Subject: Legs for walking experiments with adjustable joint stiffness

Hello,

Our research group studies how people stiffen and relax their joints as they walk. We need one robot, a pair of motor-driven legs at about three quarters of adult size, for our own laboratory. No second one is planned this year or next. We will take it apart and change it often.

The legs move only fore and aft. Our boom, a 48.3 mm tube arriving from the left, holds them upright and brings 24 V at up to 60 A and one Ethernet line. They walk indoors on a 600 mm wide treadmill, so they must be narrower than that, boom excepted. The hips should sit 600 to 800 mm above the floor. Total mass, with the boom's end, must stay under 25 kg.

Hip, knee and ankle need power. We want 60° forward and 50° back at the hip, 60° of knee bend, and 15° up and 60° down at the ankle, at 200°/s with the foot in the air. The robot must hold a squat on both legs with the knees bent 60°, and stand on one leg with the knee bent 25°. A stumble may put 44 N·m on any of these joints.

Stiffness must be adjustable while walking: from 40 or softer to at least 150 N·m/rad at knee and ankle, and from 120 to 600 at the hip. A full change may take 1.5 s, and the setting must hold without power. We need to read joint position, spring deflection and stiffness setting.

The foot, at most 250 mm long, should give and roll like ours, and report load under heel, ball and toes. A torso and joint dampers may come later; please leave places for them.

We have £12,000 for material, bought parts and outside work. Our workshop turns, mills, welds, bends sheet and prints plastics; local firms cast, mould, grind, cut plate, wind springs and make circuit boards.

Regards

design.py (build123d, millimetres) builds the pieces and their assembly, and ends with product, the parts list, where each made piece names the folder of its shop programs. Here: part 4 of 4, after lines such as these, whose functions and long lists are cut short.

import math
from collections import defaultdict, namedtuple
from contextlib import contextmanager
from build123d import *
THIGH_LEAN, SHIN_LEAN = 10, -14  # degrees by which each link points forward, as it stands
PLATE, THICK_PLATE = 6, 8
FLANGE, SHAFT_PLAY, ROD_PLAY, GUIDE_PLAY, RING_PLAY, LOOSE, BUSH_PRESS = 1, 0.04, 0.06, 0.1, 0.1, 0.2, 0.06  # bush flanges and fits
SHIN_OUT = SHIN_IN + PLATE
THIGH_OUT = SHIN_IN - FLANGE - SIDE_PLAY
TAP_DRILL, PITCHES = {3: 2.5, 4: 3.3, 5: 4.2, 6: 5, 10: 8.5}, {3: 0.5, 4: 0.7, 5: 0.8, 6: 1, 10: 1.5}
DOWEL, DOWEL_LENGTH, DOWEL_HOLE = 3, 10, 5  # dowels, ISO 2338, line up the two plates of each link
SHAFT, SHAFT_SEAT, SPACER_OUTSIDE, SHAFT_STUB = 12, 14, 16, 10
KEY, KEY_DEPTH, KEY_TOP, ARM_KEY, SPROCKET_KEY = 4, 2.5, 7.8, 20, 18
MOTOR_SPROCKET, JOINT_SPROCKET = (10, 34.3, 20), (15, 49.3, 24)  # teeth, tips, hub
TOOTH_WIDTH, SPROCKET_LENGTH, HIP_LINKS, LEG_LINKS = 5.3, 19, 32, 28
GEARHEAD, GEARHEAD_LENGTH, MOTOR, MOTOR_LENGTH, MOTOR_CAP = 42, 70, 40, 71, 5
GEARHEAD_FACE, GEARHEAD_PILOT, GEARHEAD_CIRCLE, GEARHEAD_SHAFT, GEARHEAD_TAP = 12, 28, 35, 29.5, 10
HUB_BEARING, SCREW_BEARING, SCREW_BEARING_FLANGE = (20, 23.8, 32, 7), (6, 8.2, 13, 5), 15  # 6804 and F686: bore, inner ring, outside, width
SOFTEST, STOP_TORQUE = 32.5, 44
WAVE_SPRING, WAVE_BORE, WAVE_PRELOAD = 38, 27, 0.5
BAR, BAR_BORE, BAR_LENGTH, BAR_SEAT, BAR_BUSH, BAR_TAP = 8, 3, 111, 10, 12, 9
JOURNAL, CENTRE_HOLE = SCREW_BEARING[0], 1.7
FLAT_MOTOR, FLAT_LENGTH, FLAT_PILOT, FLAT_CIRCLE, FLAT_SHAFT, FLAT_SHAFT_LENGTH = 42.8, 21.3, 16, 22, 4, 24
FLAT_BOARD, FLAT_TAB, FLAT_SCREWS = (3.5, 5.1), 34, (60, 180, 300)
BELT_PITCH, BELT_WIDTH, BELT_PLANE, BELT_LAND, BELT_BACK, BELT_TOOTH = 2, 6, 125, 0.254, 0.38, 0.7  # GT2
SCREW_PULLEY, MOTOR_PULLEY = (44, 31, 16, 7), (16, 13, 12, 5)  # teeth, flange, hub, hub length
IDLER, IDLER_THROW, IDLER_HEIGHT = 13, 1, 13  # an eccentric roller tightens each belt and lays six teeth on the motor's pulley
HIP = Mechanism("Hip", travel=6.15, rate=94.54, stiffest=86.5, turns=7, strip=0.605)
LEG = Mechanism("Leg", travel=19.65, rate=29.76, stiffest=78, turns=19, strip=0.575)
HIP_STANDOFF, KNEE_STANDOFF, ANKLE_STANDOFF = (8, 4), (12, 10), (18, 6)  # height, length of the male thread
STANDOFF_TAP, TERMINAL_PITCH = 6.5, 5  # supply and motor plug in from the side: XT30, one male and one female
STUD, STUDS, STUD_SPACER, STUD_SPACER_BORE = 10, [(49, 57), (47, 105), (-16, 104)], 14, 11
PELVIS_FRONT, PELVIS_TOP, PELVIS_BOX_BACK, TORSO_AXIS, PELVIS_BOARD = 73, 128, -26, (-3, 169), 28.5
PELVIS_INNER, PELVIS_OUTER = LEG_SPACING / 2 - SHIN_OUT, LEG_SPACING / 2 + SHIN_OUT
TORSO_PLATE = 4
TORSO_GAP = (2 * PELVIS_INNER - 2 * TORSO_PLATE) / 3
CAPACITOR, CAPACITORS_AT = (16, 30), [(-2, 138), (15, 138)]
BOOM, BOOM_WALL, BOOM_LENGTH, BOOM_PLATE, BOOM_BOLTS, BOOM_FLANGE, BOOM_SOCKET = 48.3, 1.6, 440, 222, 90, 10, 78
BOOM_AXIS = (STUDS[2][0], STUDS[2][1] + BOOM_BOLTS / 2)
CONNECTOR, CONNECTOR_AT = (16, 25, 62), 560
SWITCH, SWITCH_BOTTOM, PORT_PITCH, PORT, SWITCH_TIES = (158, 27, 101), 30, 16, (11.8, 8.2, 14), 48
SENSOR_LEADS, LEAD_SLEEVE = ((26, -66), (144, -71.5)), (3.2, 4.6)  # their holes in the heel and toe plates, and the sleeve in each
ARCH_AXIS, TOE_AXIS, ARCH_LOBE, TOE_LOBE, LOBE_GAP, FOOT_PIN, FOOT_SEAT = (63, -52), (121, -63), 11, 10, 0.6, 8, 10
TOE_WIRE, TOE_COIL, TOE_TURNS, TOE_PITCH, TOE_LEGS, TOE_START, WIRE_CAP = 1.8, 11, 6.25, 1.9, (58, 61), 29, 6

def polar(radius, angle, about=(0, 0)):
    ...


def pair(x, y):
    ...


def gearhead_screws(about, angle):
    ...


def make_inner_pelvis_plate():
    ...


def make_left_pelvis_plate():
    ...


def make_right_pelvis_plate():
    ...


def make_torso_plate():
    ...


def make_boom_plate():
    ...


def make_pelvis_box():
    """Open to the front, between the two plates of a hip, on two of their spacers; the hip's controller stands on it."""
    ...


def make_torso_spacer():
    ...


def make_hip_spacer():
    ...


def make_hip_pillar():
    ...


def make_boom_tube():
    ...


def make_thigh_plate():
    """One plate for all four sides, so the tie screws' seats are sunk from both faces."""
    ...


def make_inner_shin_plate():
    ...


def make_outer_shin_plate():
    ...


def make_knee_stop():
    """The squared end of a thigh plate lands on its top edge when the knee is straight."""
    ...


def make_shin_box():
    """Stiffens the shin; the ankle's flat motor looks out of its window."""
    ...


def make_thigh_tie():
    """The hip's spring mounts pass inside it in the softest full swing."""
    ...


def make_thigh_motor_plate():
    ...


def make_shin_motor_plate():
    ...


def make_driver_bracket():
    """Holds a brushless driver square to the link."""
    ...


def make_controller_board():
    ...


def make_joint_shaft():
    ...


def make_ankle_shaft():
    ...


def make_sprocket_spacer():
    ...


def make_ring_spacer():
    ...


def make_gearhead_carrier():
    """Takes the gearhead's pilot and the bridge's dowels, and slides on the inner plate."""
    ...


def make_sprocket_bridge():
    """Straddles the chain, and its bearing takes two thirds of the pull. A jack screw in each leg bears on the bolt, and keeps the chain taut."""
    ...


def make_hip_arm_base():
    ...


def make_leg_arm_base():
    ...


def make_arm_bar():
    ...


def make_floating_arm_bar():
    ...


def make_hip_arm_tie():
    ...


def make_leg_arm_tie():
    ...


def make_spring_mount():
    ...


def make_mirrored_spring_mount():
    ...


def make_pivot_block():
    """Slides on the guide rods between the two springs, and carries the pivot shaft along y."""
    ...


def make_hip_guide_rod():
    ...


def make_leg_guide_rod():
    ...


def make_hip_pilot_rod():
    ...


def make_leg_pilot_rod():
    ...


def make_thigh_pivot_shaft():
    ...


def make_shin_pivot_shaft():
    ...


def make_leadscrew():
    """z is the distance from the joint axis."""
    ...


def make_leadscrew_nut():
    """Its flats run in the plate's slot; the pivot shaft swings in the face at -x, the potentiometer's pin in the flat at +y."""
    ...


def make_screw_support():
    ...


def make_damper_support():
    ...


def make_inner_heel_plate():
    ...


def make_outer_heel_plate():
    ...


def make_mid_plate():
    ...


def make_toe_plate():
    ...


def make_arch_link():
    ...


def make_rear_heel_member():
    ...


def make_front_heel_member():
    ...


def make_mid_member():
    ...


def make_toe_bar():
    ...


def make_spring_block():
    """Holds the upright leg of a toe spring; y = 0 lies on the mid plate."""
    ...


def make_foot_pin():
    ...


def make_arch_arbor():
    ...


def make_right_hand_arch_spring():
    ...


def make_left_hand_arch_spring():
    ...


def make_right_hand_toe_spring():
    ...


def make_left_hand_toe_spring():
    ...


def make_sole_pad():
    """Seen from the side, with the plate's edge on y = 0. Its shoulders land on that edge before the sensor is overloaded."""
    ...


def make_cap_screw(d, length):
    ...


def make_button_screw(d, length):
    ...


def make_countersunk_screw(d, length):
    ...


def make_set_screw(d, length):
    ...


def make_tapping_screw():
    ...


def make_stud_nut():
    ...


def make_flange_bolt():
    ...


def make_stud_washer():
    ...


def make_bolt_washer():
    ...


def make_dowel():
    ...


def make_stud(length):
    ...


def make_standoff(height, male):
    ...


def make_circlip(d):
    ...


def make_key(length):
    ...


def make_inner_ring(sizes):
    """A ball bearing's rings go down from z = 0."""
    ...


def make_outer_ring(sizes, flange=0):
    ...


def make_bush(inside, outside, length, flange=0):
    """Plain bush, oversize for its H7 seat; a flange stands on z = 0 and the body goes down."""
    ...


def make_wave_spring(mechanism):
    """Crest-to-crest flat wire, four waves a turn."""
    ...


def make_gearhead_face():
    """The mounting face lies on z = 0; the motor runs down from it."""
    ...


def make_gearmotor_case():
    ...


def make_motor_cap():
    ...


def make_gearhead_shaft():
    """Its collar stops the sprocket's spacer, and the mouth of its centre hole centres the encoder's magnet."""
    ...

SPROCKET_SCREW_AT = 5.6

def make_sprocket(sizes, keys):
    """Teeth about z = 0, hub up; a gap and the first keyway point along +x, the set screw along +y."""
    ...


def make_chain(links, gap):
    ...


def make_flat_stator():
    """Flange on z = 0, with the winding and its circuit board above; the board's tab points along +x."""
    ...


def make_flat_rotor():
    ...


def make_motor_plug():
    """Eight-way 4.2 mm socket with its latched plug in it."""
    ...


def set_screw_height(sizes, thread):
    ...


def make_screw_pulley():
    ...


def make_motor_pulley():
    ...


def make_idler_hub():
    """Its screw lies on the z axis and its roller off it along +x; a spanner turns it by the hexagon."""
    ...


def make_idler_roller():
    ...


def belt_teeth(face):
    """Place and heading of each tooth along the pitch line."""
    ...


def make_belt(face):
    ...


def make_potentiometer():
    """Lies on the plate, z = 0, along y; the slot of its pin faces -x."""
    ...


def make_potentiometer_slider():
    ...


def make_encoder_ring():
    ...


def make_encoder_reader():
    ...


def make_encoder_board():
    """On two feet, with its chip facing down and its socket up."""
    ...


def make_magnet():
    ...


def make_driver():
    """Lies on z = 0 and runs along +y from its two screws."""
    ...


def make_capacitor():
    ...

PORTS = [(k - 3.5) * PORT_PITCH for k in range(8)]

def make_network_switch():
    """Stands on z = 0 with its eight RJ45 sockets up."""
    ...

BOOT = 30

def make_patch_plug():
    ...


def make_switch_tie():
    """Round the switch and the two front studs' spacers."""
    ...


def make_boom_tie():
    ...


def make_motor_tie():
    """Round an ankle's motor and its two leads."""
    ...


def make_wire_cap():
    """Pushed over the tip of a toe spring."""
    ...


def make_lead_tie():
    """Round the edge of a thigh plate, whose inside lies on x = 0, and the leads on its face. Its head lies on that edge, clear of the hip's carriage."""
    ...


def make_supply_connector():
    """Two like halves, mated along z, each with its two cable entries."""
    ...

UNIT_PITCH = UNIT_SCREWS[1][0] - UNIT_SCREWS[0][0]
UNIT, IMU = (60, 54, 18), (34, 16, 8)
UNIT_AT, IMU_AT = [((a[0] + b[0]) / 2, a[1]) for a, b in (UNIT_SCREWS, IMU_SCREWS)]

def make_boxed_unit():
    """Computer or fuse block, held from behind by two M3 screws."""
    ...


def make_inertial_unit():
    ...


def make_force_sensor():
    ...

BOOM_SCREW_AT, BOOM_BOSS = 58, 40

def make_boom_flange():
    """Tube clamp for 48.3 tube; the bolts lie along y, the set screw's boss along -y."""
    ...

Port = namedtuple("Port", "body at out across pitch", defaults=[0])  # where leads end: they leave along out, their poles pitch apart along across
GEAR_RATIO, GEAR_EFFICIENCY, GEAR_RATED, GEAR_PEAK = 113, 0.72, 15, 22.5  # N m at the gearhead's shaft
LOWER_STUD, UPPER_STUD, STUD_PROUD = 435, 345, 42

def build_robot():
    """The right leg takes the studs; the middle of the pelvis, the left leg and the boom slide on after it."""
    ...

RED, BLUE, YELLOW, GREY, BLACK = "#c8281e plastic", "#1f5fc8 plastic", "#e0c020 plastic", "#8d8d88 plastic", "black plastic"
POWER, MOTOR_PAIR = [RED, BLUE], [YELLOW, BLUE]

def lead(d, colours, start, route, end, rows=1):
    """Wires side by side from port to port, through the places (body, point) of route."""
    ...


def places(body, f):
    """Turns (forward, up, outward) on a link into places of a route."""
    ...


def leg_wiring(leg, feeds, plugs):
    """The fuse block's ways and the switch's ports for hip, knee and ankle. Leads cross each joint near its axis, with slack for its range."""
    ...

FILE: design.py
def harness(f, left, right):
    """f is the pelvis, with o toward the boom."""
    pelvis, (middle, height), gap = places("pelvis", f), UNIT_AT, TORSO_GAP / 2
    back, bottom, inside = middle - UNIT[0] / 2, height - UNIT[1] / 2, gap - UNIT[2] / 2

    def port(at, out, across=f.o):
        return Port("pelvis", f.at(*at), out, across)

    plugs = [port((PELVIS_FRONT + SWITCH[1] / 2, SWITCH_BOTTOM + SWITCH[2] + BOOT, x), f.y) for x in PORTS]
    wires = leg_wiring(left, [port((back, 72, inside), -f.x), *[port((x, bottom, inside), -f.y) for x in (18, 10)]], plugs[:4:-1])
    wires += leg_wiring(right, [port((back, 60, inside), -f.x), *[port((x, bottom, inside), -f.y) for x in (-2, -10)]], plugs[:3])
    end, under = BOOM_PLATE + PLATE + BOOM_FLANGE + BOOM_LENGTH, BOOM_AXIS[1] - BOOM / 2
    near, far = [port((BOOM_AXIS[0], under - CONNECTOR[1] / 2, CONNECTOR_AT + way * CONNECTOR[2] / 2), f.o * way, f.y) for way in (-1, 1)]
    wires += lead(6.5, POWER, port((BOOM_AXIS[0], under - CONNECTOR[1] / 2, end), -f.o, f.y), [], far)
    wires += lead(6.5, POWER, near, pelvis((-18, under - 9, 440), (-34, under - 12, 340), (-70, 130, 250), (-76, 144, 150), (-78, 146, 70), (-82, 128, 22),
                                           (-74, 96, inside), (-52, 86, inside)), port((back, 86, inside), -f.x))
    wires += lead(5, [BLUE], plugs[4], pelvis((80, 196, 10), (50, 228, 48), (24, 200, 96), (-2, 204, 156), (-42, 196, 220), (-50, 176, 310), (-48, 140, 400),
                                               (-44, under - 6, 500), (-42, under - 8, 600)), port((-36, under - 8, end), -f.o, f.x))
    wires += lead(4, [BLUE], plugs[3], pelvis((82, 188, -8), (54, 198, -10), (26, 170, -12), (16, 122, -inside)), port((14, height + UNIT[1] / 2, -inside), f.y))
    wires += lead(1.6, [RED, BLACK], port((26, bottom, inside), -f.y),
                  pelvis((32, 20, inside), (60, 2, 24), (84, 12, 34)), port((PELVIS_FRONT + SWITCH[1] / 2, SWITCH_BOTTOM, 36), -f.y))
    wires += lead(1.6, [RED, BLACK], port((-20, bottom, inside), -f.y, f.x), pelvis((-20, bottom - inside, 0)), port((-20, bottom, -inside), -f.y, f.x))
    for side in (-1, 1):
        for x, y in CAPACITORS_AT:
            route = pelvis((x / 2 + 5, y - 8, side * (gap + TORSO_PLATE / 2)), (x + 2 - 4 * side, y - 24, inside))
            wires += lead(1.6, POWER, port((x, y, side * (PELVIS_INNER - CAPACITOR[1])), f.o * -side, f.x), route, port((x + 2 - 4 * side, height + UNIT[1] / 2, inside), f.y, f.x))
    wires += lead(2.5, [GREY], port((IMU_AT[0], IMU_AT[1] + IMU[1] / 2, -gap - TORSO_PLATE - IMU[2] / 2), f.y),
                  pelvis((12, 126, -30), (6, 128, -16), (0, 112, -inside)), port((0, height + UNIT[1] / 2, -inside), f.y))
    return wires


# ================================================================ parts list
def made(material, finish, *names, **more):
    return {name: {"folder": name.lower().replace("-", "_").replace(" ", "_"), "material": material, "finish": finish, **more} for name in names}


def bought(what, material, finish, grams, **more):
    return {"bought": what, "material": material, "finish": finish, "grams": grams, **more}


def thread(d, start, end, male=False):
    return {"male": male, "d": d, "pitch": PITCHES[d], "from": list(start), "to": list(end)}


def standoff(height, male):
    return bought(f"hexagon standoff M3 x {height}, male-female, thread {male} long", "brass", "nickel", round(0.17 * height + 0.5, 1),
                  threads=[thread(3, (0, 0, 0), (0, 0, -male), True), thread(3, (0, 0, height), (0, 0, height - STANDOFF_TAP))])


def plain_bush(sizes, grams):
    return bought(f"{sizes}, plastic", "filled pa6 with solid lubricant", "black plastic", grams)


def wave_spring(m, grams):
    return bought(f"crest-to-crest wave spring {WAVE_SPRING} x {WAVE_BORE}, {m.turns} turns of {m.strip} strip, free length {m.spring + WAVE_PRELOAD:g}, {m.rate} N/mm", "spring steel", "blackened steel", grams)


GEARMOTOR = f"planetary gear motor {GEARHEAD} mm, {GEAR_RATIO}:1, {GEAR_RATED} N m, {GEAR_PEAK} N m peak, with brushed dc motor {MOTOR} mm, 24 V 150 W"
FLAT = "flat brushless motor 45 mm with Hall sensors, 24 V 50 W"
ECCENTRIC = f"eccentric idler roller {IDLER} x {BELT_WIDTH}, ball bearing, throw {IDLER_THROW}, for M3"
POT = "slide potentiometer 60 mm, 10k linear, with side lugs"
RING_ENCODER = "magnetic encoder ring and reader 20, bore 12, absolute 10 bit, 3.3 V"
UNIT_THREADS = [thread(3, (x, y, 0), (x, y, 7)) for x, y in pair(UNIT_PITCH / 2, 0)]
# Every screw, set screw and stud nut in metal goes in with medium thread locker.
SCREWS = {"Button screw": ("ISO7380", "M3x6 M3x10 M3x12 M3x20 M4x12 M4x16"), "Cap screw": ("ISO4762", "M3x10 M5x35"),
          "Countersunk screw": ("ISO10642", "M3x16 M4x12 M6x16"), "Set screw": ("ISO4026", "M3x4 M4x4 M4x5 M4x6 M4x10 M4x12 M10x16")}

PIECES = {
    **made("aluminium 6061-T6", "aluminium", "Inner pelvis plate", "Left pelvis plate", "Right pelvis plate", "Torso plate", "Boom plate", "Torso spacer", "Hip spacer", "Hip pillar",
           "Thigh plate", "Thigh tie", "Thigh motor plate", "Inner shin plate", "Outer shin plate", "Knee stop", "Shin motor plate", "Sprocket spacer", "Sprocket bridge", "Gearhead carrier",
           "Hip arm tie", "Leg arm tie", "Spring mount", "Mirrored spring mount", "Screw support", "Damper support", "Inner heel plate", "Outer heel plate",
           "Rear heel member", "Front heel member", "Arch link", "Mid plate", "Mid member", "Spring block", "Toe plate", "Toe bar"),
    **made("aluminium 6063-T6", "aluminium", "Pelvis box", "Shin box", "Boom tube"),
    **made("aluminium 7075-T6", "aluminium", "Hip arm base", "Leg arm base", "Pivot block"),
    **made("alloy steel 42CrMo4", "steel", "Joint shaft", "Ankle shaft"),
    **made("hardened shaft steel", "steel", "Arm bar", "Floating arm bar"),
    **made("bearing steel 100Cr6", "steel", "Thigh pivot shaft", "Shin pivot shaft"),
    **made("stainless steel 303", "stainless steel", "Hip guide rod", "Leg guide rod", "Foot pin"),
    **made("steel C45", "blackened steel", "Leadscrew"),
    **made("phosphor bronze", "phosphor bronze", "Leadscrew nut"),
    **made("spring steel", "steel", "Right-hand arch spring", "Left-hand arch spring", "Right-hand toe spring", "Left-hand toe spring"),
    **made("acetal (POM)", "black plastic", "Arch arbor", "Ring spacer", "Hip pilot rod", "Leg pilot rod"),
    **made("rubber", "black rubber", "Sole pad"),
    **made("PETG", "light grey plastic", "Driver bracket"),
    **made("FR4", "green plastic", "Controller board"),
    "Gearhead face": bought(GEARMOTOR, "steel", "steel", 90, threads=[thread(4, (x, y, 0), (x, y, -GEARHEAD_TAP)) for x, y in gearhead_screws((0, 0), 0)]),
    "Gearmotor case": bought(GEARMOTOR, "steel", "black paint", 780),
    "Motor cap": bought(GEARMOTOR, "aluminium", "aluminium", 30),
    "Gearhead shaft": bought(GEARMOTOR, "steel", "steel", 40),
    # Stock sprockets, which their seller bores, broaches and turns down at the hub
    **{name: bought(f"sprocket 06B-1, {sizes[0]} teeth, quenched and tempered, bore 12, {keyways}, ground hub {sizes[2]}", "alloy steel 42CrMo4", "grey steel", grams,
                    threads=[thread(4, *[(0, across / 2, SPROCKET_SCREW_AT) for across in (SHAFT, sizes[2])])])
       for name, sizes, keyways, grams in (("Sprocket", MOTOR_SPROCKET, "keyway 4", 41), ("Joint sprocket", JOINT_SPROCKET, "two keyways 4", 84))},
    **{f"{joint} chain": bought(f"roller chain 06B-1, simplex, {links} pitches", "steel", "blackened steel", round(3.9 * links))
       for joint, links in (("Hip", HIP_LINKS), ("Knee", LEG_LINKS), ("Ankle", LEG_LINKS))},
    "Flat motor stator": bought(FLAT, "steel", "green plastic", 60, threads=[thread(3, (*p, 0), (*p, 5)) for p in (polar(FLAT_CIRCLE / 2, a) for a in FLAT_SCREWS)]),
    "Flat motor rotor": bought(FLAT, "steel", "steel", 50),
    "Motor plug": bought("keyed connector 4.2 mm, 8 poles, 9 A, header and plug", "pa66", "white plastic", 4),
    **{name: bought(f"timing pulley GT2, {sizes[0]} teeth, 6 mm belt, bore {shaft}", "aluminium", "aluminium", grams,
                    threads=[thread(d, *[(across / 2, 0, set_screw_height(sizes, d)) for across in (shaft, sizes[2])])])
       for name, sizes, shaft, d, grams in (("Motor pulley", MOTOR_PULLEY, FLAT_SHAFT, 3, 3), ("Screw pulley", SCREW_PULLEY, JOURNAL, 4, 17))},
    **{name: bought(f"timing belt round-tooth 2 mm, 6 wide, endless, {len(belt_teeth(face))} teeth", "rubber", "#b5ad84 rubber", 1.7, flexible=True)
       for name, face in (("Thigh belt", THIGH_OUT), ("Shin belt", SHIN_OUT))},
    "Idler hub": bought(ECCENTRIC, "steel", "steel", 2.5),
    "Idler roller": bought(ECCENTRIC, "steel", "steel", 3.5),
    "Hip wave spring": wave_spring(HIP, 19),
    "Leg wave spring": wave_spring(LEG, 48),
    "Joint bush": plain_bush("flanged plain bush 12 x 14 x 7, flange 20", 0.7),
    **{f"Hub bearing {ring} ring": bought("ball bearing 6804-2Z, 20 x 32 x 7", "bearing steel 100Cr6", "bright steel", grams) for ring, grams in (("inner", 8), ("outer", 10))},
    **{f"Screw bearing {ring} ring": bought("flanged ball bearing F686-2Z, 6 x 13 x 5", "bearing steel 100Cr6", "bright steel", grams) for ring, grams in (("inner", 1.1), ("outer", 1.8))},
    "Foot bush": plain_bush("flanged plain bush 8 x 10 x 7, flange 15", 0.4),
    "Bar bush": bought(f"plain bush 8 x 10 x {BAR_BUSH}, steel-backed PTFE", "steel", "grey steel", 2.4),
    "Potentiometer": bought(POT, "phenolic and steel", "#5b2c1b plastic", 7),
    "Potentiometer slider": bought(POT, "pom", "black plastic", 0.5),
    "Encoder ring": bought(RING_ENCODER, "steel", "blackened steel", 8),
    "Encoder reader": bought(RING_ENCODER, "pa66", "black plastic", 3),
    "Encoder board": bought("magnetic angle sensor module, absolute 10 bit, 3.3 V, with socket", "FR4", "green plastic", 5),
    "Encoder magnet": {"bought": "MAGNET 6x2.5"},  # magnetised across its diameter
    "Force sensor": bought("force-sensing resistor 18 x 6, self-adhesive", "PET", "dark grey plastic", 0.1),
    "Brushless driver": bought("brushless motor driver module 24 V, 3 A, 5 A peak", "FR4", "#2f4a2a plastic", 12),
    "Capacitor": bought("electrolytic capacitor 2200 uF 35 V, 16 x 30", "aluminium", "#1d3fae plastic", 9),
    "Network switch": bought("Ethernet switch, 8 ports, 12 V 4 W, steel case", "steel", "#101c45 paint", 450),
    "Blue patch plug": bought("RJ45 plug with boot", "PVC", "#2c7fd0 plastic", 4),
    "Red patch plug": bought("RJ45 plug with boot, red", "PVC", "#e0403a plastic", 4),
    "Switch tie": bought("cable tie 3.6 x 370, nylon, 180 N", "pa66", "black plastic", 1.7, flexible=True),
    "Boom tie": bought("cable tie 3.6 x 250, nylon, 180 N", "pa66", "white plastic", 1.1, flexible=True),
    "Motor tie": bought("cable tie 3.6 x 200, nylon, 180 N", "pa66", "black plastic", 0.8, flexible=True),
    "Lead sleeve": bought("nylon sleeve {} x {} x {}".format(*LEAD_SLEEVE, PLATE), "PA6", "black plastic", 0.1),
    "Wire cap": bought(f"push-on end cap for {TOE_WIRE} wire", "rubber", "black rubber", 0.15),
    "Lead tie": bought("cable tie 3.6 x 100, nylon, 180 N", "pa66", "black plastic", 0.4, flexible=True),

    "Supply connector": bought("keyed two-pole power connector 75 A, mated pair", "PC", "#d8281e plastic", 45),
    "Computer": bought("single-board computer with Ethernet in a case, 12 V 5 W", "aluminium", "black paint", 70, threads=UNIT_THREADS),
    "Fuse block": bought("fused distribution block 24 V 60 A, six ways with 20 A blade fuses at its edge, with 12 V 2 A converter", "PBT", "dark grey plastic", 80, threads=UNIT_THREADS),
    "Inertial unit": bought("inertial measurement unit, 9 axes, serial, 5 V", "FR4", "#a02020 plastic", 6),
    "Boom flange": bought("tube clamp base flange for 48.3 tube", "aluminium", "aluminium", 340,
                          threads=[thread(STUD, (0, -BOOM / 2, BOOM_SCREW_AT), (0, -BOOM_BOSS, BOOM_SCREW_AT))]),
    "Upper stud": {"bought": f"ROD M10x{UPPER_STUD}"},
    "Lower stud": {"bought": f"ROD M10x{LOWER_STUD}"},
    "Stud nut": {"bought": "ISO4032 M10"},
    "Stud washer": {"bought": "ISO7089 M10"},
    "Flange bolt": {"bought": "ISO4017 M10x30"},
    "Bolt washer": {"bought": "ISO7089 M5"},
    "Dowel": {"bought": f"ISO2338 {DOWEL}x{DOWEL_LENGTH}"},
    "Arm key": bought(f"parallel key DIN6885 B 4 x 4 x {ARM_KEY}, steel 42CrMo4", "alloy steel 42CrMo4", "bright steel", 2.5),
    "Sprocket key": bought(f"parallel key DIN6885 B 4 x 4 x {SPROCKET_KEY}, steel 42CrMo4", "alloy steel 42CrMo4", "bright steel", 2.3),
    "Shaft circlip": bought("shaft circlip DIN 471 12 x 1, groove 11.5 x 1.1", "spring steel", "blackened spring steel", 0.5),
    "Pin circlip": bought("shaft circlip DIN 471 8 x 0.8, groove 7.6 x 0.9", "spring steel", "blackened spring steel", 0.2),
    **{f"Standoff {height}x{male}": standoff(height, male) for height, male in (HIP_STANDOFF, KNEE_STANDOFF, ANKLE_STANDOFF)},
    "Tapping screw": {"bought": "TAPPING 2.9x9.5"},
    **{f"{kind} {size}": {"bought": f"{standard} {size}"} for kind, (standard, sizes) in SCREWS.items() for size in sizes.split()},
}


def posture(side, thigh, shin, sole=0, toe=0, give=(0, 0, 0)):
    """A leg's joints for these leans of its links; give is the share that the springs of hip, knee and ankle take."""
    angles = thigh - THIGH_LEAN, shin - thigh - SHIN_LEAN + THIGH_LEAN, sole - shin + SHIN_LEAN
    moves = {f"{side} toe": toe}
    for joint, angle, spring in zip(("hip", "knee", "ankle"), angles, give):
        moves |= {f"{side} {joint}": angle - spring, f"{side} {joint} spring": spring}
    return moves


def show(joints):
    stand, lift, reach, behind, push = (THIGH_LEAN, SHIN_LEAN), (40, -30, -10), (23, -4, 6), (0, -20), (-4, -29, -12, 12)
    squat = (30, -26, 0, 0, (3, -12, 6))
    soft, stiff = [{f"{j.name} stiffness": (j.mechanism.stiffest - 1 if hard else SOFTEST + 1) - j.setting for j in joints} for hard in (False, True)]
    poses = [(squat, squat, soft, 1.1), (stand, stand, stiff, 1.1), (lift, stand, {}, 0.6), (reach, behind, {}, 0.5), (reach, push, {}, 0.3), (stand, lift, {}, 0.6),
             (behind, reach, {}, 0.5), (push, reach, {}, 0.3), (lift, stand, {}, 0.6), (stand, stand, dict.fromkeys(soft, 0), 0.6)]
    return [{"move": posture("left", *left) | posture("right", *right) | carriages, "seconds": seconds} for left, right, carriages, seconds in poses]


if __name__ == "__main__":
    robot, pelvis, left, right = build_robot()
    assembly = Compound(children=[
        *robot.copies("Inner pelvis plate", make_inner_pelvis_plate()),  # Inner pelvis plate
        *robot.copies("Left pelvis plate", make_left_pelvis_plate()),  # Left pelvis plate
        *robot.copies("Right pelvis plate", make_right_pelvis_plate()),  # Right pelvis plate
        *robot.copies("Torso plate", make_torso_plate()),  # Torso plate
        *robot.copies("Boom plate", make_boom_plate()),  # Boom plate
        *robot.copies("Pelvis box", make_pelvis_box()),  # Pelvis box
        *robot.copies("Torso spacer", make_torso_spacer()),  # Torso spacer
        *robot.copies("Hip spacer", make_hip_spacer()),  # Hip spacer
        *robot.copies("Hip pillar", make_hip_pillar()),  # Hip pillar
        *robot.copies("Boom tube", make_boom_tube()),  # Boom tube
        *robot.copies("Thigh plate", make_thigh_plate()),  # Thigh plate
        *robot.copies("Thigh tie", make_thigh_tie()),  # Thigh tie
        *robot.copies("Thigh motor plate", make_thigh_motor_plate()),  # Thigh motor plate
        *robot.copies("Inner shin plate", make_inner_shin_plate()),  # Inner shin plate
        *robot.copies("Outer shin plate", make_outer_shin_plate()),  # Outer shin plate
        *robot.copies("Knee stop", make_knee_stop()),  # Knee stop
        *robot.copies("Shin box", make_shin_box()),  # Shin box
        *robot.copies("Shin motor plate", make_shin_motor_plate()),  # Shin motor plate
        *robot.copies("Driver bracket", make_driver_bracket()),  # Driver bracket
        *robot.copies("Controller board", make_controller_board()),  # Controller board
        *robot.copies("Joint shaft", make_joint_shaft()),  # Joint shaft
        *robot.copies("Ankle shaft", make_ankle_shaft()),  # Ankle shaft
        *robot.copies("Sprocket spacer", make_sprocket_spacer()),  # Sprocket spacer
        *robot.copies("Gearhead carrier", make_gearhead_carrier()),  # Gearhead carrier
        *robot.copies("Sprocket bridge", make_sprocket_bridge()),  # Sprocket bridge
        *robot.copies("Ring spacer", make_ring_spacer()),  # Ring spacer
        *robot.copies("Hip arm base", make_hip_arm_base()),  # Hip arm base
        *robot.copies("Leg arm base", make_leg_arm_base()),  # Leg arm base
        *robot.copies("Arm bar", make_arm_bar()),  # Arm bar
        *robot.copies("Floating arm bar", make_floating_arm_bar()),  # Floating arm bar
        *robot.copies("Hip arm tie", make_hip_arm_tie()),  # Hip arm tie
        *robot.copies("Leg arm tie", make_leg_arm_tie()),  # Leg arm tie
        *robot.copies("Spring mount", make_spring_mount()),  # Spring mount
        *robot.copies("Mirrored spring mount", make_mirrored_spring_mount()),  # Mirrored spring mount
        *robot.copies("Pivot block", make_pivot_block()),  # Pivot block
        *robot.copies("Hip guide rod", make_hip_guide_rod()),  # Hip guide rod
        *robot.copies("Leg guide rod", make_leg_guide_rod()),  # Leg guide rod
        *robot.copies("Hip pilot rod", make_hip_pilot_rod()),  # Hip pilot rod
        *robot.copies("Leg pilot rod", make_leg_pilot_rod()),  # Leg pilot rod
        *robot.copies("Thigh pivot shaft", make_thigh_pivot_shaft()),  # Thigh pivot shaft
        *robot.copies("Shin pivot shaft", make_shin_pivot_shaft()),  # Shin pivot shaft
        *robot.copies("Leadscrew", make_leadscrew()),  # Leadscrew
        *robot.copies("Leadscrew nut", make_leadscrew_nut()),  # Leadscrew nut
        *robot.copies("Screw support", make_screw_support()),  # Screw support
        *robot.copies("Damper support", make_damper_support()),  # Damper support
        *robot.copies("Inner heel plate", make_inner_heel_plate()),  # Inner heel plate
        *robot.copies("Outer heel plate", make_outer_heel_plate()),  # Outer heel plate
        *robot.copies("Rear heel member", make_rear_heel_member()),  # Rear heel member
        *robot.copies("Front heel member", make_front_heel_member()),  # Front heel member
        *robot.copies("Arch link", make_arch_link()),  # Arch link
        *robot.copies("Mid plate", make_mid_plate()),  # Mid plate
        *robot.copies("Mid member", make_mid_member()),  # Mid member
        *robot.copies("Spring block", make_spring_block()),  # Spring block
        *robot.copies("Toe plate", make_toe_plate()),  # Toe plate
        *robot.copies("Toe bar", make_toe_bar()),  # Toe bar
        *robot.copies("Foot pin", make_foot_pin()),  # Foot pin
        *robot.copies("Arch arbor", make_arch_arbor()),  # Arch arbor
        *robot.copies("Right-hand arch spring", make_right_hand_arch_spring()),  # Right-hand arch spring
        *robot.copies("Left-hand arch spring", make_left_hand_arch_spring()),  # Left-hand arch spring
        *robot.copies("Right-hand toe spring", make_right_hand_toe_spring()),  # Right-hand toe spring
        *robot.copies("Left-hand toe spring", make_left_hand_toe_spring()),  # Left-hand toe spring
        *robot.copies("Sole pad", make_sole_pad()),  # Sole pad
        *robot.copies("Gearhead face", make_gearhead_face()),  # Gearhead face
        *robot.copies("Gearmotor case", make_gearmotor_case()),  # Gearmotor case
        *robot.copies("Motor cap", make_motor_cap()),  # Motor cap
        *robot.copies("Gearhead shaft", make_gearhead_shaft()),  # Gearhead shaft
        *robot.copies("Sprocket", make_sprocket(MOTOR_SPROCKET, 1)),  # Sprocket
        *robot.copies("Joint sprocket", make_sprocket(JOINT_SPROCKET, 2)),  # Joint sprocket
        *robot.copies("Hip chain", make_chain(HIP_LINKS, left.hip.gap)),  # Hip chain
        *robot.copies("Knee chain", make_chain(LEG_LINKS, left.knee.gap)),  # Knee chain
        *robot.copies("Ankle chain", make_chain(LEG_LINKS, left.ankle.gap)),  # Ankle chain
        *robot.copies("Flat motor stator", make_flat_stator()),  # Flat motor stator
        *robot.copies("Flat motor rotor", make_flat_rotor()),  # Flat motor rotor
        *robot.copies("Motor plug", make_motor_plug()),  # Motor plug
        *robot.copies("Motor pulley", make_motor_pulley()),  # Motor pulley
        *robot.copies("Screw pulley", make_screw_pulley()),  # Screw pulley
        *robot.copies("Idler hub", make_idler_hub()),  # Idler hub
        *robot.copies("Idler roller", make_idler_roller()),  # Idler roller
        *robot.copies("Thigh belt", make_belt(THIGH_OUT)),  # Thigh belt
        *robot.copies("Shin belt", make_belt(SHIN_OUT)),  # Shin belt
        *robot.copies("Hip wave spring", make_wave_spring(HIP)),  # Hip wave spring
        *robot.copies("Leg wave spring", make_wave_spring(LEG)),  # Leg wave spring
        *robot.copies("Joint bush", make_bush(SHAFT, SHAFT_SEAT, PLATE + FLANGE, 20)),  # Joint bush
        *robot.copies("Hub bearing inner ring", make_inner_ring(HUB_BEARING)),  # Hub bearing inner ring
        *robot.copies("Hub bearing outer ring", make_outer_ring(HUB_BEARING)),  # Hub bearing outer ring
        *robot.copies("Screw bearing inner ring", make_inner_ring(SCREW_BEARING)),  # Screw bearing inner ring
        *robot.copies("Screw bearing outer ring", make_outer_ring(SCREW_BEARING, SCREW_BEARING_FLANGE)),  # Screw bearing outer ring
        *robot.copies("Foot bush", make_bush(FOOT_PIN, FOOT_SEAT, PLATE + FLANGE, 15)),  # Foot bush
        *robot.copies("Bar bush", make_bush(BAR, BAR_SEAT, BAR_BUSH)),  # Bar bush
        *robot.copies("Potentiometer", make_potentiometer()),  # Potentiometer
        *robot.copies("Potentiometer slider", make_potentiometer_slider()),  # Potentiometer slider
        *robot.copies("Encoder ring", make_encoder_ring()),  # Encoder ring
        *robot.copies("Encoder reader", make_encoder_reader()),  # Encoder reader
        *robot.copies("Encoder board", make_encoder_board()),  # Encoder board
        *robot.copies("Encoder magnet", make_magnet()),  # Encoder magnet
        *robot.copies("Force sensor", make_force_sensor()),  # Force sensor
        *robot.copies("Brushless driver", make_driver()),  # Brushless driver
        *robot.copies("Capacitor", make_capacitor()),  # Capacitor
        *robot.copies("Network switch", make_network_switch()),  # Network switch
        *robot.copies("Blue patch plug", make_patch_plug()),  # Blue patch plug
        *robot.copies("Red patch plug", make_patch_plug()),  # Red patch plug
        *robot.copies("Switch tie", make_switch_tie()),  # Switch tie
        *robot.copies("Boom tie", make_boom_tie()),  # Boom tie
        *robot.copies("Motor tie", make_motor_tie()),  # Motor tie
        *robot.copies("Lead sleeve", make_bush(*LEAD_SLEEVE, PLATE)),  # Lead sleeve
        *robot.copies("Wire cap", make_wire_cap()),  # Wire cap
        *robot.copies("Lead tie", make_lead_tie()),  # Lead tie
        *robot.copies("Supply connector", make_supply_connector()),  # Supply connector
        *robot.copies("Computer", make_boxed_unit()),  # Computer
        *robot.copies("Fuse block", make_boxed_unit()),  # Fuse block
        *robot.copies("Inertial unit", make_inertial_unit()),  # Inertial unit
        *robot.copies("Boom flange", make_boom_flange()),  # Boom flange
        *robot.copies("Upper stud", make_stud(UPPER_STUD)),  # Upper stud
        *robot.copies("Lower stud", make_stud(LOWER_STUD)),  # Lower stud
        *robot.copies("Stud nut", make_stud_nut()),  # Stud nut
        *robot.copies("Stud washer", make_stud_washer()),  # Stud washer
        *robot.copies("Flange bolt", make_flange_bolt()),  # Flange bolt
        *robot.copies("Bolt washer", make_bolt_washer()),  # Bolt washer
        *robot.copies("Dowel", make_dowel()),  # Dowel
        *robot.copies("Arm key", make_key(ARM_KEY)),  # Arm key
        *robot.copies("Sprocket key", make_key(SPROCKET_KEY)),  # Sprocket key
        *robot.copies("Shaft circlip", make_circlip(SHAFT)),  # Shaft circlip
        *robot.copies("Pin circlip", make_circlip(FOOT_PIN)),  # Pin circlip
        *robot.copies("Standoff 8x4", make_standoff(*HIP_STANDOFF)),  # Standoff 8x4
        *robot.copies("Standoff 12x10", make_standoff(*KNEE_STANDOFF)),  # Standoff 12x10
        *robot.copies("Standoff 18x6", make_standoff(*ANKLE_STANDOFF)),  # Standoff 18x6
        *robot.copies("Tapping screw", make_tapping_screw()),  # Tapping screw
        *robot.copies("Button screw M3x6", make_button_screw(3, 6)),  # Button screw M3x6
        *robot.copies("Button screw M3x10", make_button_screw(3, 10)),  # Button screw M3x10
        *robot.copies("Button screw M3x12", make_button_screw(3, 12)),  # Button screw M3x12
        *robot.copies("Button screw M3x20", make_button_screw(3, 20)),  # Button screw M3x20
        *robot.copies("Button screw M4x12", make_button_screw(4, 12)),  # Button screw M4x12
        *robot.copies("Button screw M4x16", make_button_screw(4, 16)),  # Button screw M4x16
        *robot.copies("Cap screw M3x10", make_cap_screw(3, 10)),  # Cap screw M3x10
        *robot.copies("Cap screw M5x35", make_cap_screw(5, 35)),  # Cap screw M5x35
        *robot.copies("Countersunk screw M3x16", make_countersunk_screw(3, 16)),  # Countersunk screw M3x16
        *robot.copies("Countersunk screw M4x12", make_countersunk_screw(4, 12)),  # Countersunk screw M4x12
        *robot.copies("Countersunk screw M6x16", make_countersunk_screw(6, 16)),  # Countersunk screw M6x16
        *robot.copies("Set screw M3x4", make_set_screw(3, 4)),  # Set screw M3x4
        *robot.copies("Set screw M4x4", make_set_screw(4, 4)),  # Set screw M4x4
        *robot.copies("Set screw M4x5", make_set_screw(4, 5)),  # Set screw M4x5
        *robot.copies("Set screw M4x6", make_set_screw(4, 6)),  # Set screw M4x6
        *robot.copies("Set screw M4x10", make_set_screw(4, 10)),  # Set screw M4x10
        *robot.copies("Set screw M4x12", make_set_screw(4, 12)),  # Set screw M4x12
        *robot.copies("Set screw M10x16", make_set_screw(10, 16)),  # Set screw M10x16
    ])

    product = {
        "name": "BLUE variable-stiffness biped",
        "yearly": 1,
        "pieces": PIECES,
        "bodies": dict(robot.bodies),
        **robot.lists,
        # Rails. 24 V 60 A: from the supply at the boom's foot, through the stop button's contactor there, on 10 mm2 along the boom to the red connector and the fuse block.
        #   From it each of the six boards has its own 20 A fuse and pair of 2.5 mm2. Opening the contactor cuts all twelve motors.
        #   The supply is fused at 60 A and takes back the energy of braking; it, the button and the contactor stand off the robot
        #   Four capacitors across the block, on the hips' inner plates, take the first of each braking pulse.
        #   12 V 2 A: the fuse block's converter, for switch and computer. 3.3 V 1 A: each board's own converter.
        # Each joint. Drive motor, 5.8 A rated: the board's H-bridge of 35 A transistors, by the yellow and blue pair of 1.5 mm2.
        #   The board limits it to 9.2 A driving and 4.8 A braking, which is the gearhead's peak either way; under more, the motor gives way.
        #   Flat motor, 2.3 A rated and 5 A peak, and its Hall sensors: the brushless driver, by the eight blue wires; the driver has 24 V through a 5 A fuse, speed and direction from the board.
        #   Arm encoder, spring encoder and carriage potentiometer: the board's 3.3 V and inputs, by a grey lead each. The ankle's board reads the foot's six force sensors too.
        # Six boards, the computer and the boom's lead take the switch's eight ports; the inertial unit hangs on the computer. There are no brakes and no fans.
        "cables": harness(pelvis, left, right),
        "order": robot.steps[0],
        # Where two dowels join the same two pieces, these are lined up on their seats, screwed together, reamed as one and marked as a set
        "tolerances": {"together": [["Inner pelvis plate", "Pelvis box"], ["Left pelvis plate", "Pelvis box"], ["Right pelvis plate", "Pelvis box"],
                                    ["Inner shin plate", "Shin motor plate"], ["Outer shin plate", "Shin motor plate"], ["Gearhead carrier", "Sprocket bridge"]]},
        "balances": True,  # fore and aft; the boom, whose pivot is off the robot, holds it sideways
        "show": show([joint for leg in (left, right) for joint in (leg.hip, leg.knee, leg.ankle)]),
        "spec": {"grams": 19300, "volts": 24,
                 "loads": [{"joint": joint.name, "newton_metres": STOP_TORQUE} for joint in (left.hip, left.knee, left.ankle)]},
    }
